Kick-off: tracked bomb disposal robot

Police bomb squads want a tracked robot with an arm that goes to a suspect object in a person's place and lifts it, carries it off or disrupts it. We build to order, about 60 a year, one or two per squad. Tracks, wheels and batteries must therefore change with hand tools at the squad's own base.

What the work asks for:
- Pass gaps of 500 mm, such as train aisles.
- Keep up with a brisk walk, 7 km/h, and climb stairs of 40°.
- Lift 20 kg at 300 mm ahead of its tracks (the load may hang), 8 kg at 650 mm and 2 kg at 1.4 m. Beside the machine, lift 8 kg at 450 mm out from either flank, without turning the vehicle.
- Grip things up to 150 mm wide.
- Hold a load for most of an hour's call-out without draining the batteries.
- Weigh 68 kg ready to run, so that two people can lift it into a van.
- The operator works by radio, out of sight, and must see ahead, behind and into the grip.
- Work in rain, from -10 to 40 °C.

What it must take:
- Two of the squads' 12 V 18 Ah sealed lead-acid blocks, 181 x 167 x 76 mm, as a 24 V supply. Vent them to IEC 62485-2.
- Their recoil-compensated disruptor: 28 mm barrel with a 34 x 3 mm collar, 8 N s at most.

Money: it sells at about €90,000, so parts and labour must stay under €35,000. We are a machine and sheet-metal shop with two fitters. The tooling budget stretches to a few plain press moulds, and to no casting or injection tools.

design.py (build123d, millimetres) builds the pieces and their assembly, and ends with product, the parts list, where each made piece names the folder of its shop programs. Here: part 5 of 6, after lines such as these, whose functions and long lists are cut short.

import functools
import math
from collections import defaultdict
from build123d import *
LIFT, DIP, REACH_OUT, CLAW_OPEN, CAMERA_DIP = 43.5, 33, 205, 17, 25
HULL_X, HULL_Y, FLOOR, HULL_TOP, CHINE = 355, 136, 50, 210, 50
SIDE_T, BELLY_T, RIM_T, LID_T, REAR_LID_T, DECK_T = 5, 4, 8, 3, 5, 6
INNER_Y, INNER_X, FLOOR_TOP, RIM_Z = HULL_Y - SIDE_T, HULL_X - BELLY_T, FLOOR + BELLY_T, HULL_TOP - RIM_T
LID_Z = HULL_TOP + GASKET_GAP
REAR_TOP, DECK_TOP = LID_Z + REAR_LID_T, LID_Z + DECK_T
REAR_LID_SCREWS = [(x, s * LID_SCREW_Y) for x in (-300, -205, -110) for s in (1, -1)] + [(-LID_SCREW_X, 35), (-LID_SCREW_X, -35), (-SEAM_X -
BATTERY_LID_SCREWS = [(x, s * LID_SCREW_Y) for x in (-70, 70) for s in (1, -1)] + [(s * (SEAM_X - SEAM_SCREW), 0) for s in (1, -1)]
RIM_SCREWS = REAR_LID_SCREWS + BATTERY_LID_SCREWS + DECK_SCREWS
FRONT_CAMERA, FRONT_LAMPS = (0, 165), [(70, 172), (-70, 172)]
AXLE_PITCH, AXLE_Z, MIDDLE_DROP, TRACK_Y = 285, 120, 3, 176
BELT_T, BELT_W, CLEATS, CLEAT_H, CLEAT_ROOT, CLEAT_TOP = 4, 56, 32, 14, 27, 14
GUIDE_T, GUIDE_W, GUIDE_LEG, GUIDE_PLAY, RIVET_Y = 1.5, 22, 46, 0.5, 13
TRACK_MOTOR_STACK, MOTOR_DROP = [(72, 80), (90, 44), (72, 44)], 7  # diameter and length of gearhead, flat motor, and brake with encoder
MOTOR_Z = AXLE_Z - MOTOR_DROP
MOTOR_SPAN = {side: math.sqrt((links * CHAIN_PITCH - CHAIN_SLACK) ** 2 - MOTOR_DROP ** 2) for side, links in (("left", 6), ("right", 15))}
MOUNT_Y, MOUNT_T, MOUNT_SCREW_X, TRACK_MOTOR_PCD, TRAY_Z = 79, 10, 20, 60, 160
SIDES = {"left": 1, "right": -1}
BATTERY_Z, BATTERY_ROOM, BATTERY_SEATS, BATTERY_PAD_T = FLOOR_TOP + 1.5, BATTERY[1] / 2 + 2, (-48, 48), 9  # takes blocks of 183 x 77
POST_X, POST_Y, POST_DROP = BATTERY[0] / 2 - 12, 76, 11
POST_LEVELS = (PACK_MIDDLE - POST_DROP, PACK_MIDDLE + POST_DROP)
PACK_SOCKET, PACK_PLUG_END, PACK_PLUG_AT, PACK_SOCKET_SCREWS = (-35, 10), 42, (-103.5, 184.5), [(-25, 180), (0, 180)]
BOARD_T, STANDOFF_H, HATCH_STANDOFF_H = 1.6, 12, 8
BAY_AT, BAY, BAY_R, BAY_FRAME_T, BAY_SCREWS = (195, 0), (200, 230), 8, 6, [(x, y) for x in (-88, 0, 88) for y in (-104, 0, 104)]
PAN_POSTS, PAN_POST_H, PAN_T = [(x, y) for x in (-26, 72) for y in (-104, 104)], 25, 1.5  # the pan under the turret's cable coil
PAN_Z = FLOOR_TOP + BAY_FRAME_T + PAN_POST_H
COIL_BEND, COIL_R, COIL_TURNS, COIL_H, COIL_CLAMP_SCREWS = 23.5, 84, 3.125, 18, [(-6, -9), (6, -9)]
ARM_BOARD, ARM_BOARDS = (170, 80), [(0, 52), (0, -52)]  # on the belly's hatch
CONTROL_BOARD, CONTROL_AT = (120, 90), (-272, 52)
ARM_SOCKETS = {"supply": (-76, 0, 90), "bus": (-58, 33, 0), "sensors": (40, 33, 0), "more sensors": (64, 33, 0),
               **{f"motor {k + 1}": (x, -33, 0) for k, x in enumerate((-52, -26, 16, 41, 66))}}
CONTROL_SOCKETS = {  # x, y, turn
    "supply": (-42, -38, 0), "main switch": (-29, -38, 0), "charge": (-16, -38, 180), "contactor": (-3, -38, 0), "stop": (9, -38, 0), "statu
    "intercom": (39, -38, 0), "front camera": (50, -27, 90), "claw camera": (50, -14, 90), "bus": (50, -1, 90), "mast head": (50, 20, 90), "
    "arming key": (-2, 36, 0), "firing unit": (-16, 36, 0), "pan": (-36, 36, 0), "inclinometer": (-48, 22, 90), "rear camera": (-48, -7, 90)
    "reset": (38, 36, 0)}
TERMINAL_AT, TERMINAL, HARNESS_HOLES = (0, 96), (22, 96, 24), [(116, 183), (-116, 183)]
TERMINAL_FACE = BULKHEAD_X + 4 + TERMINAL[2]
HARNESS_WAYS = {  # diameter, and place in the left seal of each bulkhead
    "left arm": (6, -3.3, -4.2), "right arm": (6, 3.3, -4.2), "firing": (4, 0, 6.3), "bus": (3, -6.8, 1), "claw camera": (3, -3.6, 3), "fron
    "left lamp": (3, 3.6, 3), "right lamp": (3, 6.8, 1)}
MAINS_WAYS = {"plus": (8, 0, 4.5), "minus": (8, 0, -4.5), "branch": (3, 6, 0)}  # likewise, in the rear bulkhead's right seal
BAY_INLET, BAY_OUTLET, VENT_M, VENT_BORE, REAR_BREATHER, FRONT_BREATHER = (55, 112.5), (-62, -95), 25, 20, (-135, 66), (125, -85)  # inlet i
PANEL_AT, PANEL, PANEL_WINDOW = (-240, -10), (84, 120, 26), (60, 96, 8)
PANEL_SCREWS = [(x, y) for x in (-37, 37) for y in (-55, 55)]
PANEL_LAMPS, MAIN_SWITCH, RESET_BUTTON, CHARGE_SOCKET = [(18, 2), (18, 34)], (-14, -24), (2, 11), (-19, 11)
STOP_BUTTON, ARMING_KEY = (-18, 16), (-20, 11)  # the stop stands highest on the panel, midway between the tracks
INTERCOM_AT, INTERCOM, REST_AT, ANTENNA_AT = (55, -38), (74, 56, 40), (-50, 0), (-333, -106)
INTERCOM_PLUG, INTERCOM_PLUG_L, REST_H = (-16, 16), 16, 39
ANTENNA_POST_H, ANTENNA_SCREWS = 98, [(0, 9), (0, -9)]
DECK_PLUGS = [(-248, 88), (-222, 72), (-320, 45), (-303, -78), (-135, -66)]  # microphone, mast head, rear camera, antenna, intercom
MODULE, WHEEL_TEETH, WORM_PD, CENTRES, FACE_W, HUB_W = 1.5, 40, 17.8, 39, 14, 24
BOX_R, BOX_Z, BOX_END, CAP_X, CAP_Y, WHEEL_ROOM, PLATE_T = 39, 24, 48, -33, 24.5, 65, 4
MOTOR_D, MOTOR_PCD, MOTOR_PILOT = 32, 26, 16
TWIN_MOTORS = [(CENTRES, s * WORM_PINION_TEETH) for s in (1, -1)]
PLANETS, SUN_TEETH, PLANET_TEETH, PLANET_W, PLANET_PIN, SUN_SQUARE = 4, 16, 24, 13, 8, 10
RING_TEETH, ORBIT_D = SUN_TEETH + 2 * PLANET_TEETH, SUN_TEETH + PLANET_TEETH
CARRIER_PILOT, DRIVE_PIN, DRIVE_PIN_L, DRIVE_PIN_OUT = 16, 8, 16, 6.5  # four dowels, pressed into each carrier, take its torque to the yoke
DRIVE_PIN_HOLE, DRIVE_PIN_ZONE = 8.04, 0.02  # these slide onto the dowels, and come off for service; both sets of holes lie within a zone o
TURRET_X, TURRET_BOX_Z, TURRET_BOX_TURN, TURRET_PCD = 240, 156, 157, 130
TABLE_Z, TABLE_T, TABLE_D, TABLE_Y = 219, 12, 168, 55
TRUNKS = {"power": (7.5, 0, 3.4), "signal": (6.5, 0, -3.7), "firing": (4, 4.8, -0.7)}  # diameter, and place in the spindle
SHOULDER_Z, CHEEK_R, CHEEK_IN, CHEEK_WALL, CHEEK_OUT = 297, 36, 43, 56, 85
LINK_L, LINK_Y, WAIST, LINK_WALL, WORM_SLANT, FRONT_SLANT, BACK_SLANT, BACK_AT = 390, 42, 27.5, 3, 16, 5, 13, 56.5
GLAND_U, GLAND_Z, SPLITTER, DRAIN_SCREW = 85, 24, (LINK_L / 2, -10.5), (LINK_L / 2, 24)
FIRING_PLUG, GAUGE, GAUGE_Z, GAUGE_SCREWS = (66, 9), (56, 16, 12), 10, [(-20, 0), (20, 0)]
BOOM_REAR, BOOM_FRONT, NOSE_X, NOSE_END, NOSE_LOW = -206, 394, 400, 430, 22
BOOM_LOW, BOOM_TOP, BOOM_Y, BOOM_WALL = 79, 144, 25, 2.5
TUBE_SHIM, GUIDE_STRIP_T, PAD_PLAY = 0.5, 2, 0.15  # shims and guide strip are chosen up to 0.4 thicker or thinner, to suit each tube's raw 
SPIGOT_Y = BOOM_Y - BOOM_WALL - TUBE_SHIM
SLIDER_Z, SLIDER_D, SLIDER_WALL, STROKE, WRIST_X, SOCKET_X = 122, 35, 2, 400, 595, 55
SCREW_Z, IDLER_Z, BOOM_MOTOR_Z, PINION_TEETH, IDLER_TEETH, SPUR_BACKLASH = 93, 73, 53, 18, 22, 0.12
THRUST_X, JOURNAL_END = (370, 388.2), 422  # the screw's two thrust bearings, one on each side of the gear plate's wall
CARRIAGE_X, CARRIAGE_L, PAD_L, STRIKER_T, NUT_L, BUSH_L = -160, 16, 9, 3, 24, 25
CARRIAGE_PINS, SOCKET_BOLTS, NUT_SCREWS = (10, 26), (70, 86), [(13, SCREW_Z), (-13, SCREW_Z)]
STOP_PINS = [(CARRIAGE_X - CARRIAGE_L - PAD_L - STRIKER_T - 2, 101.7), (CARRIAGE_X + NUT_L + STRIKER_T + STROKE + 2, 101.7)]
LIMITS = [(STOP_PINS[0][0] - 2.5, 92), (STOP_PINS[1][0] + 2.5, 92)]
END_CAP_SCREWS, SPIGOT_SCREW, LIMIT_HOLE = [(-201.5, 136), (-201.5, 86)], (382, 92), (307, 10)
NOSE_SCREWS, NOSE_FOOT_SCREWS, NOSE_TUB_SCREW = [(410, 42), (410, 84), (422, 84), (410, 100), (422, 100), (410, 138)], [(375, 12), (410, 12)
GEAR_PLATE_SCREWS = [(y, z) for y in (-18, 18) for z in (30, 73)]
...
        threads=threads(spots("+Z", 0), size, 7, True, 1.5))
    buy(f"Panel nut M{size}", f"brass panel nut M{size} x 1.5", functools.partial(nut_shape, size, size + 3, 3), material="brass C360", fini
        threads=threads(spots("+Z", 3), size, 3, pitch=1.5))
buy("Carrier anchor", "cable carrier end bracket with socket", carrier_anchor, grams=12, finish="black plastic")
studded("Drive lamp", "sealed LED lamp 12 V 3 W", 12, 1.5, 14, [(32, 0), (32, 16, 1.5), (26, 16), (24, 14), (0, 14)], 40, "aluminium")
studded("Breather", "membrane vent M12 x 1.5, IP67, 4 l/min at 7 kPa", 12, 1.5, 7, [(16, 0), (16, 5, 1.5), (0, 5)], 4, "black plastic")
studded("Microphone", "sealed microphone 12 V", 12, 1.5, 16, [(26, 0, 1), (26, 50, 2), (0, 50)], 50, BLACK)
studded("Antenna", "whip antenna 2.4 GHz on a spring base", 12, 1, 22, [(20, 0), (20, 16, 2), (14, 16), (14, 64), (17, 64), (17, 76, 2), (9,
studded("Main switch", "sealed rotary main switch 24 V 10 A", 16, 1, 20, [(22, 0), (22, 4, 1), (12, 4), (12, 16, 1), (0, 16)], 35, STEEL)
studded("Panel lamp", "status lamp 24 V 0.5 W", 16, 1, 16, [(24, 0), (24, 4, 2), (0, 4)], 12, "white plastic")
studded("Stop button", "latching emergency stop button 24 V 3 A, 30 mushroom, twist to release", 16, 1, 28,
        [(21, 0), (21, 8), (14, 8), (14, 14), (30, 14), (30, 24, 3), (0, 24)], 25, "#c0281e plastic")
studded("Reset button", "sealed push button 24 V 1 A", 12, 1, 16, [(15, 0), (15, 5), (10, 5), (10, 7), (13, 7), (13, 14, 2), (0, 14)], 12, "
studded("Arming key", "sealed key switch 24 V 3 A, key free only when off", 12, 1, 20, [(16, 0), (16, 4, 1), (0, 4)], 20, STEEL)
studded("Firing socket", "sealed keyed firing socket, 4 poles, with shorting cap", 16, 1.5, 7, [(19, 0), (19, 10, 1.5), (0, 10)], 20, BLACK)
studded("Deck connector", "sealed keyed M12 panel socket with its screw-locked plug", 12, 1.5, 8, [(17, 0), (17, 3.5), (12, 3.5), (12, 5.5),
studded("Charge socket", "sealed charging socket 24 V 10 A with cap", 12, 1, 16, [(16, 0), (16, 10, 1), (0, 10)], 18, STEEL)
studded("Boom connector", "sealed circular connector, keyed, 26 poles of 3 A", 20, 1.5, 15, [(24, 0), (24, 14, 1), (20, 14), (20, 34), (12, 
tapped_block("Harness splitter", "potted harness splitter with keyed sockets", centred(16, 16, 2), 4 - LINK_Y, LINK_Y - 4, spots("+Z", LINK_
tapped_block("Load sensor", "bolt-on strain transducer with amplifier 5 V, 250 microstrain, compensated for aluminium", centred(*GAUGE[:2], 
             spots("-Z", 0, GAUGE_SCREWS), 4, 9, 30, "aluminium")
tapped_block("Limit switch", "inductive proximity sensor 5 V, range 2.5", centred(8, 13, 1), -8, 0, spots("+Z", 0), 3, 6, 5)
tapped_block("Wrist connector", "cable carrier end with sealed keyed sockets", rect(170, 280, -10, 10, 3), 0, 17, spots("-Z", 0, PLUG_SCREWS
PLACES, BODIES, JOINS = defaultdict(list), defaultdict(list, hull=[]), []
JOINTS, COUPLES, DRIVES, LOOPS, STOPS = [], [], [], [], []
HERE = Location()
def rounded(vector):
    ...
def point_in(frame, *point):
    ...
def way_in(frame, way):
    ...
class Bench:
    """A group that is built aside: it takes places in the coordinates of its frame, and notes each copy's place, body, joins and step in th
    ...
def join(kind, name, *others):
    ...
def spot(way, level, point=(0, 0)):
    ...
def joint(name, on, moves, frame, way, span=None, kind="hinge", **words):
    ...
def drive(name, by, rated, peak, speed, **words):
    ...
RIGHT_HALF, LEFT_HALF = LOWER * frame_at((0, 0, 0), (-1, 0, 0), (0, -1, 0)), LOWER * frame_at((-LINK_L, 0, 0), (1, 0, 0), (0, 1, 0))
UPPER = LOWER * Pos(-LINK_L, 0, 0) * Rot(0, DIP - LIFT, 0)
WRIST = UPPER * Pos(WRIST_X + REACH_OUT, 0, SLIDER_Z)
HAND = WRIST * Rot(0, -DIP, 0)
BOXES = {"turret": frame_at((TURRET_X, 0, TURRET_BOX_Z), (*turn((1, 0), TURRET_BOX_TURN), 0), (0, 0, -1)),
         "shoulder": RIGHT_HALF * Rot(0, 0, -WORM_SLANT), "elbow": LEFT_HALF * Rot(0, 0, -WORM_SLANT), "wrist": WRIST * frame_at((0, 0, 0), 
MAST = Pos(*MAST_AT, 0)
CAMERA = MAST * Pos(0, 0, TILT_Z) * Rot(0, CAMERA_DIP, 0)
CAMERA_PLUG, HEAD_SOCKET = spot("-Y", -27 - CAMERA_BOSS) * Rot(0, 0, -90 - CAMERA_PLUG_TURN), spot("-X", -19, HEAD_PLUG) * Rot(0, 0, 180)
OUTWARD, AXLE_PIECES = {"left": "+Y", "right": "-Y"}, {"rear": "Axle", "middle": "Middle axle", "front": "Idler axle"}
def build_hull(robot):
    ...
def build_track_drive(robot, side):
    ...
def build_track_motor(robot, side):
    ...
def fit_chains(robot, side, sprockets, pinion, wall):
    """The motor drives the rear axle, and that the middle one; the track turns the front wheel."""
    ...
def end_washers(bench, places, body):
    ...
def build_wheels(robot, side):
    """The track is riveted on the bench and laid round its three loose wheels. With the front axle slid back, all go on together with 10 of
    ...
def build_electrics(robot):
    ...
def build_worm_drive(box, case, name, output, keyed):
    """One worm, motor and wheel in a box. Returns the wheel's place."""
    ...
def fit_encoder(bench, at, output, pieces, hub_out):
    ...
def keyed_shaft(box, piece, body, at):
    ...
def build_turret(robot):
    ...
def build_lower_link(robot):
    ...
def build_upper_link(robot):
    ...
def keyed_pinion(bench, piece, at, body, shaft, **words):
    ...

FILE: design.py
def build_boom(robot):
    boom, along = robot.aside("boom", "upper link", UPPER), functools.partial(spot, "+X")
    housing = boom.put("Boom housing")
    for at in spots("-Z", BOOM_TOP - BOOM_WALL, shifted(ANCHOR_SCREWS, (ANCHOR_X, 0))):
        boom.put("Clinch nut", at, words={"path": [[5 * v for v in way_in(UPPER, "-Z")], [80 * v for v in way_in(UPPER, "+X")]]}, press=housing)
    boom.put(grommet(12, 8, BOOM_WALL), spot("-Z", BOOM_LOW, LIMIT_HOLE))
    boom.put("Limit switch", spot("+Y", BOOM_Y - BOOM_WALL, LIMITS[1]), "+X", travel=160)
    pins = [boom.put(dowel(4, 50), spot("+Y", -BOOM_Y, STOP_PINS[1]), press=housing)]
    slide = boom.aside("slider", "slider", Pos(CARRIAGE_X + REACH_OUT, 0, 0))
    carriage = slide.put("Carriage")
    tube = slide.put("Slider", Pos(0, 0, SLIDER_Z), "+X")
    for x in CARRIAGE_PINS:
        slide.put(dowel(5, 34), spot("+Y", -17, (x, SLIDER_Z)), press=[carriage, tube])
    slide.put("Carriage pad", Pos(-CARRIAGE_L, 0, 0), "-X")
    slide.put("Guide strip", Pos(-CARRIAGE_L, 0, 0), "-X")
    striker = slide.put("Striker plate", Pos(-CARRIAGE_L - PAD_L, 0, 0), "-X")
    nut = slide.copy(LEAD_SCREW[0], Pos(0, 0, SCREW_Z), None)
    spindle = boom.copy(LEAD_SCREW[1], along(0, (0, SCREW_Z)) * Rot(0, 0, 90), "boom screw")
    slide.step([nut, spindle], way_in(UPPER, "+X"), 800)
    slide.screws("Countersunk", 4, 35, spots("-X", -CARRIAGE_L - PAD_L - STRIKER_T, NUT_SCREWS))
    front_striker = slide.put("Nut striker", Pos(NUT_L, 0, 0), "+X", travel=800)
    slide.screws("Countersunk", 4, 10, spots("+X", NUT_L + STRIKER_T, NUT_SCREWS))
    boom.take(slide, "-X", 1000)
    pins.append(boom.put(dowel(4, 50), spot("+Y", -BOOM_Y, STOP_PINS[0]), press=housing))
    boom.put("Limit switch", spot("+Y", BOOM_Y - BOOM_WALL, LIMITS[0]), "-X")
    boom.screws("Button", 3, 6, spots("+Y", BOOM_Y, LIMITS))
    power = boom.aside("boom motor unit")
    plate = power.put("Gear plate")
    power.unit(SCREW_THRUST, spot("-X", THRUST_X[0] + 5, (0, SCREW_Z)), "boom screw")
    power.unit(SCREW_THRUST, along(THRUST_X[1], (0, SCREW_Z)), "boom screw")
    power.put("Spacer ring", along(THRUST_X[1] + 5, (0, SCREW_Z)), body="boom screw")
    rings = [power.unit(B688, along(THRUST_X[1] + 6, (0, SCREW_Z)), "boom screw")[1]]
    join("glue", plate, *power.each(shim(5, 10, TUBE_SHIM), both_sides(SPIGOT_Y, [SPIGOT_SCREW])))
    motor = power.unit(BOOM_MOTOR, along(BOOM_FRONT, (0, BOOM_MOTOR_Z)) * Rot(0, 0, 90), "boom motor", "-X")
    power.screws("Countersunk", 3, 10, spots("+X", NOSE_X, shifted(circle_of(4, MOTOR_PCD, 45), (0, BOOM_MOTOR_Z))))
    first = keyed_pinion(power, "Boom pinion", along(NOSE_X + 1, (0, BOOM_MOTOR_Z)) * Rot(0, 0, 90), "boom motor", 8, glue=motor[1])
    boom.take(power, "+X", 480)  # each of the screw's two bearings is pressed on while its other end stands on the anvil
    cap = boom.aside("boom cap", at=Pos(BOOM_REAR, 0, 0))
    plug = cap.put("Boom cap")
    rings.append(cap.unit(B688, along(4, (0, SCREW_Z)), "boom screw")[1])
    join("glue", plug, *cap.each(shim(3, 6, TUBE_SHIM), both_sides(SPIGOT_Y, shifted(END_CAP_SCREWS, (-BOOM_REAR, 0)))))
    boom.take(cap, "-X")
    boom.screws("Button", 3, 8, both_sides(BOOM_Y, END_CAP_SCREWS))
    boom.put("Spacer ring", along(THRUST_X[1] + 11, (0, SCREW_Z)), body="boom screw", travel=400)
    last = keyed_pinion(boom, "Boom pinion", along(NOSE_X + 1, (0, SCREW_Z)) * Rot(0, 0, 90), "boom screw", 8, travel=400)
    boom.put(lock_nut(8), along(NOSE_X + 1 + sum(BOOM_PINION[2:]), (0, SCREW_Z)), body="boom screw", travel=400)  # run up until the thrust bearings have no play
    idler = boom.put("Boom idler", along(NOSE_X + 1, (0, IDLER_Z)), body="boom idler")
    nose = boom.aside("nose")
    block = nose.put("Nose block")
    nose.put(dowel(6, 24), along(NOSE_X - 5, (0, IDLER_Z)), "-X", press=block)
    nose.put("Slider bush", along(NOSE_X, (0, SLIDER_Z)), "-X")
    nose.put(seal(35, 39, 3, "rod wiper"), along(NOSE_END - 3, (0, SLIDER_Z)), press=block)
    boom.take(nose, "+X", 400)
    join("press", spindle, *rings)
    boom.screws("Countersunk", 4, 16, spots("-X", BOOM_FRONT, GEAR_PLATE_SCREWS))
    tub = boom.aside("boom motor cover")
    tub.put("Motor tub")
    tub.put("Boom connector", spot("-X", TUB_X, (0, PLUG_Z)))
    tub.put("Angle plug", spot("+Y", BOOM_Y, TUB_PLUG) * Rot(0, 0, -90))
    tub.put("Breather", spot("-Z", NOSE_LOW, TUB_BREATHER))
    boom.take(tub, "-Z")
    for side, s in SIDES.items():
        boom.put("Nose plate", Pos(0, s * (BOOM_Y + 1.5), 0), OUTWARD[side])
    boom.screws("Button", 4, 10, both_sides(BOOM_Y + 3, NOSE_SCREWS))
    boom.screws("Button", 4, 8, both_sides(BOOM_Y + 3, [NOSE_TUB_SCREW]))
    boom.screws("Button", 5, 16, both_sides(BOOM_Y + 3, [SPIGOT_SCREW]))
    boom.put("Carrier anchor", Pos(ANCHOR_X, 0, BOOM_TOP))
    boom.screws("Button", 3, 8, spots("+Z", BOOM_TOP + 3, shifted(ANCHOR_SCREWS, (ANCHOR_X, 0))))
    robot.take(boom, way_in(UPPER, "+Z"))
    robot.screws("Button", 4, 10, [UPPER * h for h in both_sides(BOOM_Y + 3, NOSE_FOOT_SCREWS)], boom.body)
    robot.each("Boom strap", [UPPER * Pos(x, 0, 0) for x in STRAPS], boom.body, 120)
    robot.screws("Button", 4, 8, [UPPER * h for h in both_sides(BOOM_Y + 2, [(x, STRAP_SCREW_Z) for x in STRAPS])], boom.body)
    joint("boom", boom.body, "slider", UPPER * Pos(NOSE_END - 10, 0, SLIDER_Z), "+X", [-REACH_OUT, STROKE - REACH_OUT], "slide")
    for name, z in (("boom screw", SCREW_Z), ("boom idler", IDLER_Z), ("boom motor", BOOM_MOTOR_Z)):
        joint(name, boom.body, name, UPPER * Pos(NOSE_X, 0, z), "+X")
    COUPLES.extend([{"follows": "boom screw", "drive": "boom", "ratio": -360 / 3, "between": [spindle, nut], "unit": True},
                    {"follows": "boom idler", "drive": "boom screw", "ratio": -PINION_TEETH / IDLER_TEETH, "between": [idler, last]},
                    {"follows": "boom motor", "drive": "boom idler", "ratio": -IDLER_TEETH / PINION_TEETH, "between": [first, idler]}])
    STOPS.extend([{"joint": "boom", "at": STROKE - REACH_OUT, "between": [front_striker, pins[0]]}, {"joint": "boom", "at": -REACH_OUT, "between": [striker, pins[1]]}])
    drive("boom", motor, 330, 700, 25)


def build_wrist(robot):
    box = Bench("wrist", "slider", BOXES["wrist"])
    joint("wrist", "slider", "hand", WRIST, "+Y", [DIP - 90, DIP + 90])
    case = box.put("Wrist box", glue="Slider-1")
    rings = [box.bearing(B6805, Pos(0, 0, 1 - BOX_Z), "hand", case)]
    box.put("Wrist spacer", Pos(0, 0, -HUB_W / 2 - 4), body="hand")
    shaft = keyed_shaft(box, "Wrist shaft", "hand", build_worm_drive(box, case, "wrist", "hand", HAND))
    box.put("Wrist spacer", Pos(0, 0, HUB_W / 2), body="hand")
    lid = box.aside("wrist lid")
    rings.append(lid.bearing(B6805, Pos(0, 0, BOX_Z - 8), "hand", lid.put("Wrist lid"), "-Z"))
    box.take(lid)
    box.screws("Countersunk", 3, 16, spots("+Z", BOX_Z, WRIST_LID_SCREWS))
    join("press", shaft, *rings)
    join("glue", shaft, fit_encoder(box, Pos(0, 0, BOX_Z), "hand", WRIST_ENCODER, 1))
    for z in (4 - ARM_Y, -ARM_Y):
        box.put("Wrist spacer", Pos(0, 0, z), "-Z", "hand")
    box.screws("Button", 3, 4, spots("+Z", BOX_Z, SOCKET_SCREWS) + spots("-Z", -BOX_Z, SOCKET_SCREWS))
    box.put("Wrist hood", way="+X", travel=120)
    box.screws("Cap", 3, 45, spots("+Y", WRIST_TOP, HOOD_SCREWS))
    end = box.aside("carrier end", at=Pos(0, WRIST_TOP, 0))
    end.put("Carrier bracket")
    end.put(grommet(8, 5, 3), spot("+Y", 3, (HOOD_HOLE_X, 0)))
    end.put("Wrist connector", spot("+Y", 3))
    end.screws("Button", 3, 8, spots("-Y", 0, PLUG_SCREWS))
    box.take(end, "+Y")
    box.screws("Button", 3, 10, spots("+Y", WRIST_TOP + 3, CARRIER_SCREWS))
    robot.take(box, way_in(UPPER, "+X"))
    bolts = [(x, 0) for x in SOCKET_BOLTS]
    robot.screws("Cap", 5, 55, [box.frame * h for h in spots("-Z", -BOX_Z, bolts)], "slider")
    robot.each(lock_nut(5), [box.frame * h for h in spots("+Z", BOX_Z, bolts)], "slider")


def crank_x(opening):
    return KNUCKLE[0] + turn(CRANK, opening)[0]


GRIP_SHUT, GRIP_OPEN = (round(x - crank_x(CLAW_OPEN), 2) for x in (crank_x(0.05), GRIP_STOP - GRIP_NUT_L / 2))


def build_hand(robot):
    hand, along = robot.aside("hand", "hand", HAND), functools.partial(spot, "+X")
    joint("wrist roll", "hand", "claw", HAND * Pos(ROLL_BEARINGS[1], 0, 0), "+X")
    case = hand.put("Hand body")
    hand.put("Roll spacer", along(ROLL_BEARINGS[0] + 7) * Rot(0, 0, -90))
    hand.screws("Countersunk", 4, 12, spots("-Z", HAND_LOW, [(ROLL_BEARINGS[0] + 7 + ROLL_SPACER_L / 2, 0)]))
    rings = [hand.bearing(B6806, along(x), "claw", case, way) for x, way in zip(ROLL_BEARINGS, ("-X", "+X"))]
    at = along(ROLL_MOTOR_X, ROLL_MOTOR)
    roller = [hand.copy(ROLL_GEARMOTOR[0], at * Rot(0, 0, 135), None), hand.copy(ROLL_GEARMOTOR[1], at, "roll motor")]
    hand.step(roller, way_in(HAND, "-X"), 120)
    hand.screws("Countersunk", 3, 8, spots("+X", ROLL_MOTOR_X + 3, shifted(circle_of(2, SMALL_PCD, 135), ROLL_MOTOR)))
    pinion = hand.put("Roll pinion", along(ROLL_GEAR_X[0], ROLL_MOTOR), body="roll motor", glue=roller[1])
    core = hand.aside("roll sleeve", "claw", along(0))
    sleeve = core.put("Roll sleeve", press=rings)
    gripper = core.unit(GRIP_GEARMOTOR, Pos(0, 0, GRIP_MOTOR_X), "grip screw", "-Z", travel=160)
    core.screws("Countersunk", 2, 6, spots("+Z", GRIP_WALL, circle_of(GRIP_MOTOR_SCREWS, SMALL_PCD)))
    hand.take(core, "+X")
    hand.put("Circlip", along(ROLL_BEARINGS[0] - 1.5), "-X", "claw", snap=sleeve)
    hand.put("Claw camera", Pos(*CLAW_CAMERA, HAND_TOP))
    hand.put(seal(38, 44, 4), along(HAND_FRONT + 0.5), press=hand.put("Hand front", Pos(HAND_FRONT, 0, 0), "+X"))
    hand.screws("Countersunk", 3, 12, spots("+X", HAND_FRONT + 5, HAND_SCREWS))
    back = hand.aside("hand back", at=Pos(HAND_REAR, 0, 0))
    back.put("Hand back")
    join("glue", sleeve, back.unit(ROLL_SLIP_RING, along(0), "claw")[1])
    back.screws("Countersunk", 3, 8, spots("-X", -4, SLIP_RING_SCREWS))
    hand.take(back, "-X")
    hand.screws("Countersunk", 3, 10, spots("-X", HAND_REAR - 4, HAND_SCREWS))
    hand.put("Angle plug", spot("-Z", HAND_LOW, (HAND_GLAND_X, 0)) * Rot(0, 0, 180))
    spindle = hand.put("Grip screw", along(0), body="grip screw")
    hand.unit(THRUST_BEARING, along(SLEEVE_END), "grip screw", fixed="claw")
    hand.put("Claw base", way="+X", body="claw")
    hand.screws("Countersunk", 4, 14, spots("+X", CLAW_FACE, circle_of(4, CLAW_PCD, 45)), "claw")
    nut = hand.put("Grip nut", Pos(crank_x(CLAW_OPEN), 0, 0), "+X", "grip nut")
    collar = hand.put("Stop collar", along(0), body="grip screw")
    hand.put("Collar pin", Pos(GRIP_PIN, 0, -6), body="grip screw", travel=30, press=[collar, spindle])
    joint("roll motor", "hand", "roll motor", HAND * along(ROLL_MOTOR_X, ROLL_MOTOR), "+Z")
    joint("grip", "claw", "grip nut", HAND * Pos(crank_x(CLAW_OPEN), 0, 0), "+X", [GRIP_SHUT, GRIP_OPEN], "slide")
    joint("grip screw", "claw", "grip screw", HAND * along(GRIP_MOTOR_X), "+Z")
    for side, s in SIDES.items():
        name, outside = f"{side} finger", KNUCKLE_Z + KNUCKLE_T
        at = Rot(90 - 90 * s, 0, 0) * Pos(*KNUCKLE, 0) * Rot(0, 0, CLAW_OPEN)
        finger = hand.aside(name, name, at)
        blade, tip = finger.put("Finger"), finger.put("Finger tip", way="+X")
        rear, front = finger.each(dowel(4, 18), spots("+Z", -9, TIP_DOWELS))
        join("press", front, blade, tip)
        join("press", rear, tip)
        finger.screws("Button", 3, 16, spots("+Z", 9, TIP_SCREWS))
        finger.each("Finger spacer", spots("+Z", FINGER_T / 2, FINGER_SCREWS) + spots("-Z", -FINGER_T / 2, FINGER_SCREWS))
        plates = [finger.put("Knuckle plate", Pos(0, 0, KNUCKLE_Z)), finger.put("Knuckle plate", Pos(0, 0, -outside), "-Z")]
        for way, level, fastener in (("+Z", outside, "Finger screw"), ("-Z", -outside, lock_nut(5))):  # the shoulder ends inside the nut's washer, so the nut clamps the plates
            finger.each("Plain washer M6", spots(way, level, FINGER_SCREWS))
            finger.each(fastener, [seat * Pos(0, 0, 1.6) for seat in spots(way, level, FINGER_SCREWS)])
        hand.take(finger, OUTWARD[side])
        hand.put(dowel(5, 28), at * Pos(*CRANK, -outside), body=name, press=plates)
        hand.put(dowel(6, 28), at * Pos(0, 0, -outside), body=name, press=plates)
        joint(name, "claw", name, finger.frame, "+Z", [-CLAW_OPEN, CLAW_RANGE - CLAW_OPEN + 1])
        LOOPS.append({"between": ["grip nut", name], "type": "slot", "at": point_in(finger.frame, *CRANK, 0), "axis": way_in(HAND, "+Z"), "along": way_in(HAND, "+Y")})
    robot.take(hand, "+X")
    for side, s in SIDES.items():
        robot.put("Hand arm", HAND * Pos(0, s * (ARM_Y + 3), 0), OUTWARD[side], "hand")
    robot.screws("Button", 4, 12, [HAND * h for h in both_sides(HAND_Y, ARM_SCREWS)], "hand")
    end_washers(robot, [HAND * h for h in both_sides(HAND_Y, CENTRE)], "hand")
    COUPLES.extend([{"follows": "roll motor", "drive": "wrist roll", "ratio": -ROLL_TEETH / ROLL_PINION_TEETH, "between": [pinion, sleeve]},
                    {"follows": "grip screw", "drive": "grip", "ratio": -360 / PITCH[6], "between": [spindle, nut]}])
    STOPS.append({"joint": "grip", "at": GRIP_OPEN, "between": [nut, collar]})  # the encoder is zeroed there at a third of the current, and then stops short of it
    drive("wrist roll", roller, 8, 15, 60)
    drive("grip", gripper, 3000, 3300, 1.3)  # 1.6 N m on the M6 screw: 270 N a finger at the pads' heels, 200 N at their tips


def build_lids(robot):
    lid = robot.aside("rear lid")
    plate = lid.put("Rear lid", Pos(0, 0, LID_Z))
    panel = lid.aside("switch panel", at=Pos(*PANEL_AT, REAR_TOP))
    panel.put("Switch panel", glue=plate)
    panel.put("Main switch", spot("+Z", PANEL[2], MAIN_SWITCH))
    panel.each("Panel lamp", spots("+Z", PANEL[2], PANEL_LAMPS))
    panel.put("Stop button", spot("+Z", PANEL[2], STOP_BUTTON))
    panel.put("Reset button", spot("-Y", -PANEL[1] / 2, RESET_BUTTON))
    panel.put("Charge socket", spot("-Y", -PANEL[1] / 2, CHARGE_SOCKET))
    panel.put("Arming key", spot("+Y", PANEL[1] / 2, ARMING_KEY))
    join("glue", plate, *lid.each("Deck connector", spots("+Z", REAR_TOP, DECK_PLUGS)))
    lid.each("Panel nut M12", spots("-Z", LID_Z, DECK_PLUGS))
    lid.put(grommet(9, 2.5, REAR_LID_T), spot("-Z", LID_Z, MAST_AT))
    lid.put("Breather", Pos(*REAR_BREATHER, REAR_TOP))
    lid.take(panel)
    lid.screws("Button", 4, 30, spots("+Z", REAR_TOP + PANEL[2], shifted(PANEL_SCREWS, PANEL_AT)))
    lid.put("Antenna post", Pos(*ANTENNA_AT, REAR_TOP), glue=plate)
    lid.screws("Countersunk", 4, 12, spots("-Z", LID_Z, shifted(ANTENNA_SCREWS, ANTENNA_AT)))
    foot = lid.aside("mast foot", at=MAST)
    foot.put("Mast foot", glue=plate)
    foot.screws("Button", 4, 6, spots("-Y", -21, MAST_FOOT_SCREWS))
    lid.take(foot)
    lid.screws("Button", 5, 14, spots("-Z", LID_Z, shifted(MAST_SCREWS, MAST_AT)))
    robot.take(lid, path=[[10, 0, 0], [0, 0, 200]])
    robot.screws("Button", 5, 14, spots("+Z", REAR_TOP, REAR_LID_SCREWS))
    hatch, roof = robot.aside("battery lid"), DECK_TOP - LID_T
    plate = hatch.put("Battery lid", Pos(0, 0, LID_Z))
    join("glue", plate, *hatch.each("Bay vent", spots("+Z", DECK_TOP, [BAY_OUTLET])))  # outlet; IEC 62485-2 asks for 2.4 cm2 here and at the inlet in the floor
    hatch.each("Vent nut", spots("-Z", roof, [BAY_OUTLET]))
    hatch.put("Intercom", Pos(*INTERCOM_AT, DECK_TOP), glue=plate)
    hatch.put("Rest pad", Pos(*REST_AT, DECK_TOP + REST_H) * Rot(180, 0, 0), "+Z", glue=hatch.put("Arm rest", Pos(*REST_AT, DECK_TOP), glue=plate))
    hatch.screws("Countersunk", 4, 10, spots("-Z", roof, [REST_AT, *shifted(unit_screws(INTERCOM), INTERCOM_AT)]))
    join("glue", plate, *hatch.each("Battery pad", [Pos(x, 0, roof) for x in BATTERY_SEATS], back=True))
    robot.take(hatch)
    robot.screws("Button", 5, 12, spots("+Z", DECK_TOP, BATTERY_LID_SCREWS))

def build_mast(robot):
    robot.put("Antenna", Pos(*ANTENNA_AT, REAR_TOP + ANTENNA_POST_H))
    mast, web = robot.aside("mast", at=MAST), INNER_TUBE[1]
    tube = mast.put("Mast tube", Pos(0, 0, MAST_TUBE[0]))
    for z, angle, piece in zip(BRACKET_Z, (180, 0), ("Rear camera", "Microphone")):
        at = Pos(0, 0, z) * Rot(0, 0, angle)
        mast.put("Mast bracket", at, travel=200)
        mast.screws("Set", 4, 6, [at * spot("-X", -21, (0, 4))])
        mast.put(piece, at * Pos(BRACKET_REACH, 0, 8))
        mast.put("Thin nut M12", at * spot("-Z", 0, (BRACKET_REACH, 0)))
    collar = mast.put("Mast collar", Pos(0, 0, MAST_TUBE[1]), clamp=tube)
    knob, bolt = spots("+Y", COLLAR_LUG, shifted(COLLAR_SCREWS, (0, MAST_TUBE[1])))
    mast.screws("Cap", 6, 20, [bolt])
    mast.put("Inner tube", Pos(0, 0, INNER_TUBE[0]), travel=200, clamp=collar)
    mast.screws("Set", 4, 8, spots("+X", 19.5, [(0, DOG_Z)]))
    mast.put("Star knob", knob * Rot(0, 0, 45))
    pan = mast.aside("pan unit")
    housing = pan.put("Pan housing")
    panner = pan.unit(PAN_MOTOR, Pos(0, 0, web) * Rot(0, 0, 180), "camera head", "-Z", travel=80)
    pan.put("Lead seal", spot("+X", 14.5, (0, web + 15)), press=housing)
    pan.screws("Cap", 2, 8, spots("+Z", web + 4, circle_of(2, 14)))
    stator, rotor = pan.unit(PAN_SLIP_RING, Pos(0, 0, web + 7), "camera head")
    join("glue", stator, housing)
    join("glue", rotor, panner[1])
    head = pan.aside("camera head", "camera head")
    yoke = head.put("Pan head")
    outer, inner = head.unit(B6804, Pos(0, 0, PAN_TOP - 7), "camera head", "-Z", pan.body)
    join("press", yoke, inner)
    join("glue", outer, housing)
    tilter = [head.copy(TILT_MOTOR[0], Pos(0, 32, TILT_Z), None), head.copy(TILT_MOTOR[1], Pos(0, 32, TILT_Z) * Rot(0, CAMERA_DIP, 0), "camera")]
    head.step(tilter, [0, 1, 0], 60)
    head.screws("Countersunk", 3, 8, spots("-Y", 28, shifted(TILT_MOTOR_SCREWS, (0, TILT_Z))))
    head.put("Head cover", Pos(0, 56, 0), "+Y")
    head.screws("Button", 3, 8, spots("+Y", 58, HEAD_SCREWS))
    eye = MAST.inverse() * CAMERA
    shell = head.put("Camera housing", eye, "-Y", "camera")
    head.screws("Countersunk", 3, 8, [eye * h for h in spots("-Y", 23, HORN_SCREWS)], "camera")
    head.put("Camera window", eye * spot("+X", 48, (0, -2)), body="camera", glue=shell)
    head.put("Zoom camera", eye, "-Y", "camera")
    head.screws("Countersunk", 3, 8, [eye * h for h in spots("-Z", -27, MODULE_SCREWS)], "camera")
    side = head.aside("camera lid", "camera", eye)
    side.put("Camera lid", Pos(0, -25, 0))
    side.put("Angle plug", CAMERA_PLUG)
    side.put("Panel nut M12", spot("+Y", -25 - CAMERA_BOSS))
    head.take(side, "-Y")
    head.screws("Button", 3, 8, [eye * h for h in spots("-Y", -27, CAMERA_LID_SCREWS)], "camera")
    pan.take(head)
    pan.screws("Set", 3, 16, spots("-X", -17.5, [(0, PAN_TOP + 9)]), "camera head")
    pan.put("Angle plug", HEAD_SOCKET, body="camera head")
    mast.take(pan)
    mast.screws("Button", 4, 8, spots("-X", -20.5, [(0, web - 7)]) + spots("+X", 20.5, [(0, web - 7)]))
    robot.take(mast)
    robot.put("Star knob", MAST * spot("-X", -35, (0, KNOB_Z)) * Rot(0, 0, 45))
    joint("pan", "hull", "camera head", MAST * Pos(0, 0, PAN_TOP - 3), "+Z")
    joint("tilt", "camera head", "camera", CAMERA * Pos(0, 34, 0), "+Y", [-90 - CAMERA_DIP, 45 - CAMERA_DIP])
    drive("pan", panner, 1, 2, 45)
    drive("tilt", tilter, 1, 2, 30)


STANDOFF = buy("Standoff", f"STANDOFF M3x{STANDOFF_H}", lambda: ring(3, 4.2, STANDOFF_H), finish=STEEL)
FENCE_POST = buy("Fence post", f"STANDOFF M3x{COIL_H + 4}", lambda: ring(3, 4.2, COIL_H + 4), finish=STEEL)
RIVET = buy("Rivet", f"RIVET 4x{BELT_T + GUIDE_T}", lambda: lathed(
    [(0, -7.9), (4, -7.2), (7, -5.5), (4, -5.5), (4, 0), (7, 0), (4, 1.7), (0, 2.4)]), finish=STEEL)


@functools.cache
def build_robot():
    robot = Bench("robot", "hull")
    rim, walls = build_hull(robot)
    sprockets = {side: build_track_drive(robot, side) for side in SIDES}
    pinions = {side: build_track_motor(robot, side) for side in reversed(SIDES)}
    for side, wall in zip(SIDES, walls):
        fit_chains(robot, side, sprockets[side], pinions[side], wall)
    build_electrics(robot)
    robot.put("Lid gasket", Pos(0, 0, HULL_TOP), glue=rim)
    join("glue", rim, *robot.each("Gasket washer", spots("+Z", HULL_TOP, RIM_SCREWS)))
    build_turret(robot)
    build_lids(robot)
    for build in (build_lower_link, build_upper_link, build_boom, build_wrist, build_hand, build_mast):
        build(robot)
    return robot.steps, [pair for side in SIDES for pair in build_wheels(robot, side)]


def copies(name, shape=None):
    shape = shape or SHAPES[name]()
    return [at * shape for at in PLACES[name]]


# ---------------------------------------------------------------- cables
LOOP_X, LOOP_Z = -150, 192.5


def on(body, *points, frame=HERE):
    return [(body, Vector(point_in(frame, *point))) for point in points]


def lead(d, *runs, finish="#1d1f23 rubber", bend=None):
    """A cable along corners, which it rounds at a little over three diameters."""
    corners, r = [corner for run in runs for corner in run], bend or 3.3 * d
    ways = [(b - a).normalized() for (_, a), (_, b) in zip(corners, corners[1:])]
    through = [(*corners[0], ways[0])]
    for (body, at), before, after in zip(corners[1:], ways, ways[1:]):
        leg = r * math.tan(math.radians(before.get_angle(after)) / 2)
        through += [(body, at - before * leg, before), (body, at + after * leg, after)]
    through.append((*corners[-1], ways[-1]))
    apart = through[:1] + [b for a, b in zip(through, through[1:]) if (b[1] - a[1]).dot(a[2]) > 0.3]
    return {"d": d, "finish": finish, "through": [[body, rounded(at), rounded(way)] for body, at, way in apart]}


def hull_lead(d, *points, **words):
    return lead(d, on("hull", *points), **words)


def control_socket(name, high=196):
    """Points from a socket of the control board straight up."""
    at = shifted([CONTROL_SOCKETS[name][:2]], CONTROL_AT)[0]
    return [(*at, TRAY_Z + STANDOFF_H + BOARD_T), (*at, high)]


def arm_socket(number, name, high=100):
    at = shifted(shifted([ARM_SOCKETS[name][:2]], ARM_BOARDS[number]), BAY_AT)[0]
    return [(*at, FLOOR + HATCH_STANDOFF_H + BOARD_T), (*at, high)]


def slack_loop(name, to):
    """From a socket of the control board forward and back, so that the rear lid lifts a hand's breadth with its leads plugged in."""
    start, level = control_socket(name, LOOP_Z)
    return [start, level, (LOOP_X, level[1], LOOP_Z), (LOOP_X, level[1] - 24, LOOP_Z), (*to, LOOP_Z)]


def under_pan(number, name):
    """From a socket of an arm board aft, to where the cable pan ends."""
    start, level = arm_socket(number, name, PAN_Z - 4)
    return [start, level, (144, *level[1:])] if level[0] > 160 else [start]


def harness_way(name):
    return shifted([HARNESS_WAYS[name][1:]], HARNESS_HOLES[0])[0]


def past_batteries(name):
    """Forward through the harness clip and the left seal of each bulkhead."""
    return [(x, *harness_way(name)) for x in (-106, 106)]


def out_of_bay(name, level, end):
    """From the battery socket aft through the rear bulkhead's right seal."""
    hole = shifted([MAINS_WAYS[name][1:]], HARNESS_HOLES[1])[0]
    return [(PACK_SOCKET[0], PACK_PLUG_AT[0], level), (-46, PACK_PLUG_AT[0], level), (-74, *hole), (end, *hole)]


def power_leads():
    driver, red, (y, z), post, drop, floor = -187, {"finish": "#c0281e rubber"}, PACK_PLUG_AT, POST_X + 5.5, -99, FLOOR_TOP + 5
    left, right = (MOTOR_SPAN[side] - AXLE_PITCH for side in SIDES)
    main, (low, high), tail = functools.partial(hull_lead, 8, bend=24.5), POST_LEVELS, MOTOR_Z - TRACK_MOTOR_STACK[2][0] / 2  # 16 mm2
    cores = ((5, 0), (5, 5), (5, 10), (4, 14.5))  # of a track motor: three phases of 6 mm2, and one lead for brake and sensors
    return [
        main((post, -POST_Y - 8, high), (post, -109.5, high), (post, -109.5, z + 8), (PACK_PLUG_END, y, z + 8), **red),
        main((post, -POST_Y - 8, low), (post, -111, low), (post - 10, -106, z - 8), (PACK_PLUG_END, y, z - 8)),
        main(*out_of_bay("plus", z + 8, -124), (drop, -30, 187), (drop, -30, floor), (-305, -34, floor), (-305, -34, 104), **red),
        main((-305, -58, 104), (-305, -58, floor + 2), (-268, -44, floor), (drop, -44, floor), (drop, -44, 178), (driver, -44, 178), **red),
        main(*out_of_bay("minus", z - 8, -120), (-160, -85, 178), (driver, -85, 178)),
        *(hull_lead(d, (driver, -52 - y, 172), (drop, -52 - y, 172), (drop, -52 - y, floor), (left, -52 - y, floor), (left, -52 - y, tail)) for d, y in cores),
        *(hull_lead(d, (driver, y - 23.5, 172), (drop, y - 23.5, 172), (drop, y - 23.5, floor), (right, 52 + y, floor), (right, 52 + y, tail)) for d, y in cores),
        hull_lead(5, (-199, -7, 174), (-199, 22, 174), (-179, 22, 174), **red),
        hull_lead(5, (-205, -7, 174), (-205, 46, 174), (-179, 46, 174)),
        *(hull_lead(6, (-153, y, 176), (back, y, 176), (back, *harness_way(name)), (front, *harness_way(name)), (front, harness_way(name)[0], front),
                    *arm_socket(number, "supply", front)[::-1], **red) for number, (name, y, back, front) in enumerate((("left arm", 46, -131, 122), ("right arm", 22, -124, 129)))),
        hull_lead(3, *out_of_bay("branch", z, -104), (-140, -60, 196), (-140, 81, 190), (-140, 81, 170), (-155, 81, 170), **red, bend=9.2),
        hull_lead(3, (-175, 81, 178), (-195, 81, 178), (-215, 60, 196), *control_socket("supply")[::-1], **red),
        hull_lead(3, (-250, -12, 189), (-250, -12, 200), *control_socket("supply", 200)[::-1]),
        hull_lead(3, *control_socket("contactor", 192), (-342, -12, 192), (-342, -30, 140), (-330, -30, 140))]


def hull_leads():
    top, box, terminal_top = REAR_TOP + PANEL[2], BOXES["turret"], TERMINAL_AT[1] + TERMINAL[0] / 2
    switch, stop, *lamps = shifted([MAIN_SWITCH, STOP_BUTTON, *PANEL_LAMPS], PANEL_AT)
    leads = [hull_lead(3, *slack_loop("main switch", switch), (*switch, top - 20)), hull_lead(2, *slack_loop("stop", stop), (*stop, top - 28)),
             *(hull_lead(2, *slack_loop("status", at), (*at, top - 16)) for at in lamps)]
    for name, d, (x, z), stud, s in (("reset", 2, RESET_BUTTON, 16, 1), ("charge", 3, CHARGE_SOCKET, 16, 1), ("arming key", 2, ARMING_KEY, 20, -1)):
        x, y, z = PANEL_AT[0] + x, PANEL_AT[1] + s * (stud - PANEL[1] / 2), REAR_TOP + z
        leads.append(hull_lead(d, *slack_loop(name, (x, y + 3.5 * d * s)), (x, y + 3.5 * d * s, z), (x, y, z)))
    leads += [hull_lead(3, *control_socket("radio", 200), (-320, -20, 200), (-320, -20, 181)),
              hull_lead(3, *control_socket("bus", 202), (-195, -14, 202), (-195, -14, 189)),
              hull_lead(3, *control_socket("inclinometer", 192), (-344, 8, 192), (-344, 8, 152), (-289, 8, 152)),
              hull_lead(3, *control_socket("firing unit", 192), (-342, 40, 192), (-342, 40, 147), (-318, 40, 147)),
              hull_lead(3, *control_socket("bus", 192), *past_batteries("bus"), (125, 60, 184), *arm_socket(0, "bus", 110)[::-1]),
              hull_lead(3, *arm_socket(0, "bus", 80), *arm_socket(1, "bus", 80)[::-1]),
              hull_lead(3, *control_socket("front camera", 192), *past_batteries("front camera"), (316, 96, 185), (326, *FRONT_CAMERA), (HULL_X - 14, *FRONT_CAMERA)),
              hull_lead(3, *control_socket("claw camera", 192), *past_batteries("claw camera"), (102, 42, 150), (102, 42, terminal_top)),
              lead(3, on("hull", *arm_socket(0, "motor 1", 80), (122, 94, 88)), on("hull", (149, CENTRES, 0), (motor_end("turret"), CENTRES, 0), frame=box)),
              lead(3, on("hull", *under_pan(0, "sensors"), (142, 85, 112)), on("hull", (66, -6.5, 44), (66, -6.5, -19), ENCODER_LEAD, frame=box))]
    for lamp, way in zip(FRONT_LAMPS, ("left lamp", "right lamp")):
        leads.append(hull_lead(3, *control_socket("lamps", 192), (-240, 105, 192), *past_batteries(way), (320, *harness_way(way)), (320, *lamp), (HULL_X - 14, *lamp)))
    sockets = [(number, name) for number in (1, 0) for name in (*(f"motor {k}" for k in range(2 - number, 6)), "sensors", "more sensors")]
    for k, socket in enumerate(sockets):  # long enough to lower the hatch by a hand's breadth
        y, high, run = 6 * k - 30, TERMINAL_AT[1] + 3 * (k % 2) + 5, under_pan(*socket)
        leads.append(hull_lead(3, *run, (run[-1][0] - 2 * (len(run) > 1), run[-1][1], high), (TERMINAL_FACE + 14, y, high), (TERMINAL_FACE, y, high)))
    return leads


def deck_leads():
    microphone, head, rear, antenna, speaker = DECK_PLUGS
    (x, y), ring_z, stud, below, above = MAST_AT, INNER_TUBE[1] + 15, REAR_TOP + ANTENNA_POST_H - 22, REAR_TOP - 8, REAR_TOP + 22
    rear_head, (duct_x, duct_z) = MAST * Pos(-BRACKET_REACH, 0, BRACKET_Z[0] + 8) * Rot(0, 0, 180) * REAR_CAMERA_HEAD, HEAD_DUCT
    speaker_y, speaker_z = INTERCOM_AT[1] + INTERCOM_PLUG[0], DECK_TOP + INTERCOM_PLUG[1]
    return [
        *(hull_lead(3, *slack_loop(name, at), (*at, below)) for name, at in (("microphone", microphone), ("mast head", head), ("rear camera", rear), ("intercom", speaker))),
        hull_lead(3, (-290, -30, 181), (-290, -30, LOOP_Z), (LOOP_X - 30, -30, LOOP_Z), (LOOP_X - 30, -78, LOOP_Z), (*antenna, LOOP_Z), (*antenna, below)),
        hull_lead(4, (*microphone, above), (*microphone, BRACKET_Z[1] - 8)),
        hull_lead(5, (*head, above), (*head, 290), (head[0] + 36, head[1], 290), (head[0] + 36, head[1] - 8, 252), (x + 28, y - 26, 252), (x + 28, y - 24, 500),
                  (x + 44, y, 550), (x + 44, y, ring_z), (x + 14, y, ring_z)),  # its loop pays out as the mast is raised
        lead(4, on("hull", (*rear, above), (*rear, 290), (rear[0] - 34, rear[1], 370)), on("hull", (-10, 43, 26), (-10, 20, 26), frame=rear_head)),
        hull_lead(4, (*antenna, above), (*antenna, 250), (antenna[0], ANTENNA_AT[1], 272), (*ANTENNA_AT, 272), (*ANTENNA_AT, stud)),
        hull_lead(4, (*speaker, above), (*speaker, 254), (-100, speaker[1], 254), (-50, speaker_y, speaker_z),
                  (INTERCOM_AT[0] - INTERCOM[0] / 2 - INTERCOM_PLUG_L, speaker_y, speaker_z)),
        hull_lead(3, *slack_loop("pan", MAST_AT), (*MAST_AT, INNER_TUBE[1] - 50)),  # parts at an M8 plug inside the mast's tube
        lead(2, on("camera head", (6, 1, ring_z + 5), (6, 1, duct_z + 1), (duct_x, 42, duct_z + 1), (4, 42, TILT_Z - 60), frame=MAST)),
        lead(2, on("camera head", (6, -1, ring_z + 5), (6, -1, duct_z - 2), (duct_x - 1, HEAD_PLUG[0], duct_z - 2), (-12, *HEAD_PLUG), frame=MAST)),
        lead(3, on("camera", (0, -20 - CAMERA_BOSS, 0), (0, -21.5, 0), (-55.5, -21.5, 0), (-55.5, 0, 0), (-46, 0, 0), frame=CAMERA), bend=9.1),
        lead(4, on("camera head", (19, 0, 9), (62, 0, 9), frame=MAST * HEAD_SOCKET), on("camera head", (-30, -66 - CAMERA_BOSS, PAN_TOP + 45), frame=MAST),
             on("camera", (50, 0, 9), (19, 0, 9), frame=CAMERA * CAMERA_PLUG))]  # the zoom camera's loop over the tilt axis


def motor_end(name):
    return BOX_END + PLATE_T + WORM_MOTOR_L[name]


ENCODER_LEAD, PLUG_OUTLET = (31.3, -6.5, -19), [(19, 0, 9), (44, 0, 9)]


# The three trunks are laced into an upright band, which lies like a clock spring between the spindle's arm and the clamp on the pan. It bends and does not twist:
# it winds 0.65 of a turn before it is tight on the arm, and unwinds 0.7 before it fills the fence, where the turret asks for 0.47
def coil_reach(angle):
    """How far from the turret's axis the coil's tangent passes, so many degrees clockwise from the tip of the horn."""
    share, horn = max(angle, 0) / 360 / COIL_TURNS, math.sqrt(2) * math.cos(math.radians(angle))
    return (1 - share) * COIL_BEND * (1 + max(horn, 0)) + share * COIL_R


def coil(level):
    """Points and ways from the clamp inward."""
    for angle in range(round(360 * COIL_TURNS) - 45, -90, -45):
        ahead = (coil_reach(angle - 1) - coil_reach(angle + 1)) / math.radians(2)
        at = Pos(TURRET_X, 0, level) * Rot(0, 0, -45 - angle) * Pos(coil_reach(angle), ahead, 0)
        yield ["hull" if angle > 0 else "turret", point_in(at), way_in(at, "+Y")]

def trunk(name, level, start, groove, plug, loop):
    """From the hull round the coil, and up the spindle to the lower link."""
    d, x, y = TRUNKS[name]
    x += TURRET_X
    outer = hull_lead(d, *start, (141, -40, level), (205, -COIL_R, level), (TURRET_X + 10, -COIL_R, level), bend=3.07 * d)
    inner = lead(d, on("turret", (TURRET_X + COIL_BEND, 0, level), (x, y, level), (x, y, groove), (x + 56, y, groove), (x + 62, 3 * y, 285)),
                 on("lower link", (loop, 0, 9), *PLUG_OUTLET[::-1], frame=plug), bend=3.07 * d)
    return {**outer, "through": [*outer["through"], *coil(level), *inner["through"]]}


def firing_leads():
    """Two pairs in a screened cable of their own, which shares no plug, terminal or splitter with any supply."""
    d, plug, wall = TRUNKS["firing"][0], RIGHT_HALF * SMALL_LINK_PLUG, LINK_WALL + 2.2 - WAIST
    level = PAN_Z + PAN_T + COIL_H - d / 2
    start = [(-318, 66, 147), (-342, 66, 147), (-342, 104, 192), (-200, 112, 192), *past_batteries("firing"), (122, 96, 188), (122, -40, 188), (122, -40, level)]
    return [trunk("firing", level, start, TABLE_Z + 5.2, plug, FIRING_PLUG[0] + 27),
            lead(d, on("lower link", (0, 0, -7), (0, 0, -24), frame=plug), on("lower link", (135, wall, 8), (LINK_L - 135, wall, 8), frame=RIGHT_HALF),
                 on("lower link", (0, 0, -26), (0, 0, -7), frame=RIGHT_HALF * LINK_PLUGS[1]), bend=12.1)]


def arm_leads():
    power, signal, pan, gland = TRUNKS["power"][0], TRUNKS["signal"][0], PAN_Z + PAN_T, HAND_GLAND_X
    link, boom, wrist = "lower link", functools.partial(on, "upper link", frame=UPPER), functools.partial(on, "slider", frame=BOXES["wrist"])
    hand, (plug_x, plug_z), anchor, carrier = functools.partial(on, "hand", frame=HAND), TUB_PLUG, BOOM_TOP + 11, WRIST_TOP + 12
    leads = [
        *(trunk(name, level, [(TERMINAL_FACE, -40, level)], TABLE_Z + 9.5, plug, GLAND_U + 27)
          for name, level, plug in (("power", pan + power / 2, LEFT_HALF * LINK_PLUGS[1]), ("signal", pan + power + signal / 2, RIGHT_HALF * LINK_PLUGS[0]))),
        lead(power, on(link, *PLUG_OUTLET, (112, 0, 9), frame=LEFT_HALF * LINK_PLUGS[0]), boom((-14, -24, 54), (40, -24, PLUG_Z), (105, 0, PLUG_Z), (STRAPS[0] - 50, 0, PLUG_Z)), bend=23.1),
        lead(power, boom((STRAPS[0] + 7, 0, PLUG_Z), (TUB_X - 42, 0, PLUG_Z))),
        lead(4, boom((TUB_X + 15, -3, BOOM_MOTOR_Z), (BOOM_FRONT - 76, -3, BOOM_MOTOR_Z))),
        lead(2, boom((TUB_X + 15, 3, 56), (307, 6, 56), (307, 11, 94), (LIMITS[1][0] + 4, 18, 94))),
        lead(2, boom((TUB_X + 15, 6, 54), (307, 9, 54), (307, 13, 91), (282, 21, 83), (LIMITS[0][0] + 6, 21, 83), (LIMITS[0][0], 21, 84.5))),
        lead(3, boom((TUB_X + 15, 0, 44), (plug_x, 0, plug_z), (plug_x, BOOM_Y - 7, plug_z))),
        lead(5, boom((plug_x, BOOM_Y + 9, plug_z + 19), (plug_x, BOOM_Y + 9, 85), (ANCHOR_X + 12, 32, 122), (ANCHOR_X + 12, 32, anchor), (ANCHOR_X + 12, 9, anchor))),
        lead(16, boom((ANCHOR_X, 0, anchor), (-40, 0, anchor), (-40, 0, 322)), wrist((296, carrier + 1, 0), (280, carrier, 0)), bend=72),  # a link carrier round the lead
        lead(3, wrist((170, carrier + 2, 0), (HOOD_HOLE_X, carrier + 2, 0), (HOOD_HOLE_X, CENTRES, 0), (motor_end("wrist"), CENTRES, 0))),
        lead(3, wrist((170, carrier, 6), (150, carrier, 6), (120, 66, 27), (50, 22, 27), (29.3, 12.8, 27))),
        lead(4, wrist((170, carrier, -6), (150, carrier, -6), (120, 68, -30), (108, -30, -28), (60, -70, -12)),
             hand((10, 0, -72), (42, 0, HAND_LOW - 9), (HAND_GLAND_X - 19, 0, HAND_LOW - 9))),
        lead(2, hand((gland, 0, HAND_LOW + 7), (gland - 3, 0, -18), (HAND_REAR + SLIP_RING_L, 0, -18))),
        lead(2, hand((gland, 3, HAND_LOW + 7), (gland, 6, -15), (gland, 20, -5), (gland, 10, 18), (gland - 4, 9, 29), (82, 9, 29), (76, 14.5, 27))),
        lead(2, hand((gland, -3, HAND_LOW + 7), (gland, -6, -15), (gland, -20, -5), (gland, CLAW_CAMERA[1], CAMERA_LEAD_Z), (CLAW_CAMERA[0] - 7, CLAW_CAMERA[1], CAMERA_LEAD_Z),
                     (*CLAW_CAMERA, HAND_TOP - 7))),
        lead(2, on("claw", (HAND_REAR + 4, 0, 10), (HAND_REAR + 4, 6, 13.2), frame=HAND))]
    inlets = {"shoulder": [(RIGHT_HALF * LINK_PLUGS[0], 1), (LEFT_HALF * LINK_PLUGS[1], -1)], "elbow": [(LEFT_HALF * LINK_PLUGS[0], 1)]}
    for name, half in (("shoulder", RIGHT_HALF), ("elbow", LEFT_HALF)):
        face, box = SPLITTER[0] - 8, BOXES[name]
        leads.append(lead(3, on(link, (SPLITTER[0], WAIST - LINK_WALL - GAUGE[2], GAUGE_Z), (SPLITTER[0], SPLITTER[1] + 8, GAUGE_Z), frame=half)))
        for plug, s in inlets[name]:  # each plug's cores run in two bundles beside the motors
            socket = on(link, (0, 0, -7), (0, 0, -26), frame=plug)
            leads += [lead(4, socket, on(link, (165, -21, s * 34), (face, -15, s * 34), frame=half), bend=12.1),
                      lead(4, socket, on(link, (125, -19, s * 5), (165, -21, s * 2.1), (face, -15, s * 2.1), frame=half), bend=12.1)]
        leads += [lead(4, on(link, (motor_end(name), *at), (motor_end(name) + 8, *at), frame=box), on(link, (face, -12, at[1]), frame=half)) for at in TWIN_MOTORS]
    return leads


def drive_pin_tolerances(way, face, pilot):
    """The dowel holes in a face that looks along way, placed from that face and from the pilot, whose skin is met so far above it."""
    holes = spots(way, face, DRIVE_PINS)
    return {"datums": [point_in(spot(way, face), ORBIT_D / 2 + DRIVE_PIN, 0, 0), point_in(spot(way, face), CARRIER_PILOT / 2, 0, pilot)],
            "features": [{"at": point_in(at, 0, 0, -3), "position": DRIVE_PIN_ZONE} for at in holes]}


TOLERANCES = {"Shoulder shaft": drive_pin_tolerances("+Z", CHEEK_IN, 3), "Elbow shaft": drive_pin_tolerances("+Z", CHEEK_IN, 3),
              "Yoke cheek": drive_pin_tolerances("-Y", CHEEK_IN, -3), "Left upper plate": drive_pin_tolerances("-Y", 0, -3),
              "Right upper plate": drive_pin_tolerances("+Y", 0, -3), "Planet gear": {"features": [{"at": [0, 0, PLANET_W / 2], "size": "H6"}]}}
ALLOY, SHEET, SHAFT_STEEL, BRONZE, ACETAL = "aluminium 6061-T6", "aluminium 5052-H32", "alloy steel 42CrMo4", "phosphor bronze", "acetal (POM)"
ANODISED = "#25282d anodised"
MADE = {
    (SHEET, BLACK): "Belly, Hull side, Bulkhead, Front bulkhead, Hull rim, Battery tray, Hatch frame, Belly hatch, Guard",
    (ALLOY, BLACK): "Rear lid, Battery lid",
    (SHEET, ANODISED): "Boom strap, Name plate",
    (SHEET, "aluminium"): "Electronics tray, Cable pan",
    (ALLOY, ANODISED): "Turret deck, Guard bracket, Handle arm, Handle, Axle housing, Wheel, Rim ring, Tail bracket, Tail plate, Tail axle, Switch panel, Arm rest, "
                       "Antenna post, Worm box, Worm cap, Motor plate, Turntable, Yoke cheek, Yoke cover, Link half, Left upper plate, Right upper plate, Saddle, "
                       "Twin worm box, Worm plug, Twin motor plate, "
                       "Tool bracket, Tool clamp, Nose foot, Boom housing, Boom cap, Gear plate, Nose block, Nose plate, Motor tub, Slider, Wrist box, Wrist lid, "
                       "Carrier bracket, Hand arm, Hand body, Hand front, Hand back, Finger spacer, Mast foot, Mast tube, Inner tube, Mast collar, Mast bracket, "
                       "Pan housing, Pan head, Head cover, Camera housing, Camera lid",
    (ALLOY, "aluminium"): "Side rail, Sun plate, Motor mount, Tray bracket, Turret housing, Turret base, Carriage, Roll spacer",
    ("aluminium 7075-T6", ANODISED): "Claw base, Knuckle plate, Finger",
    (SHAFT_STEEL, "zinc steel"): "Axle, Middle axle, Idler axle, Turret spindle, Shoulder shaft, Elbow shaft, Wrist shaft",
    ("case-hardening steel 16MnCr5", "steel"): "Worm, Link worm, Sun gear, Planet gear, Roll pinion",
    (SHAFT_STEEL, "steel"): "Boom pinion, Worm pinion, Ring gear, Wheel sleeve, Roll sleeve, Grip screw",
    ("mild steel S235", "zinc steel"): "Striker plate, Nut striker",
    ("stainless steel 303", STEEL): "Axle spacer, Wheel spacer, Wrist spacer, Ring clamp, Stop collar",
    ("stainless steel 304", BLACK): "Track guide",
    (BRONZE, "bronze"): "Boom idler, Grip nut",
    ("brass C360", "brass"): "Finger tip",
    (ACETAL, "black plastic"): "Bumper, Wrist hood, Slider bush, Coil arm, Coil clamp",
    ("PA12", "black plastic"): "Left chain case, Right chain case",
    (ACETAL, "#b9bcbc plastic"): "Tail roller, Carriage pad",
    ("rubber NR", RUBBER): "Track",
    ("rubber NR", "#3a3e44 rubber"): "Tyre",
    ("foam", "dark grey foam"): "Lid gasket, Hatch gasket, Battery pad",  # closed-cell EPDM
    ("FR4", "green plastic"): "Arm driver board, Control board",
}

if __name__ == "__main__":
    order, tyres = build_robot()
    assembly = Compound(children=[
        *copies("Belly", make_belly()),  # Belly
        *copies("Battery tray", make_battery_tray()),  # Battery tray
        *copies("Hatch frame", make_hatch_frame()),  # Hatch frame
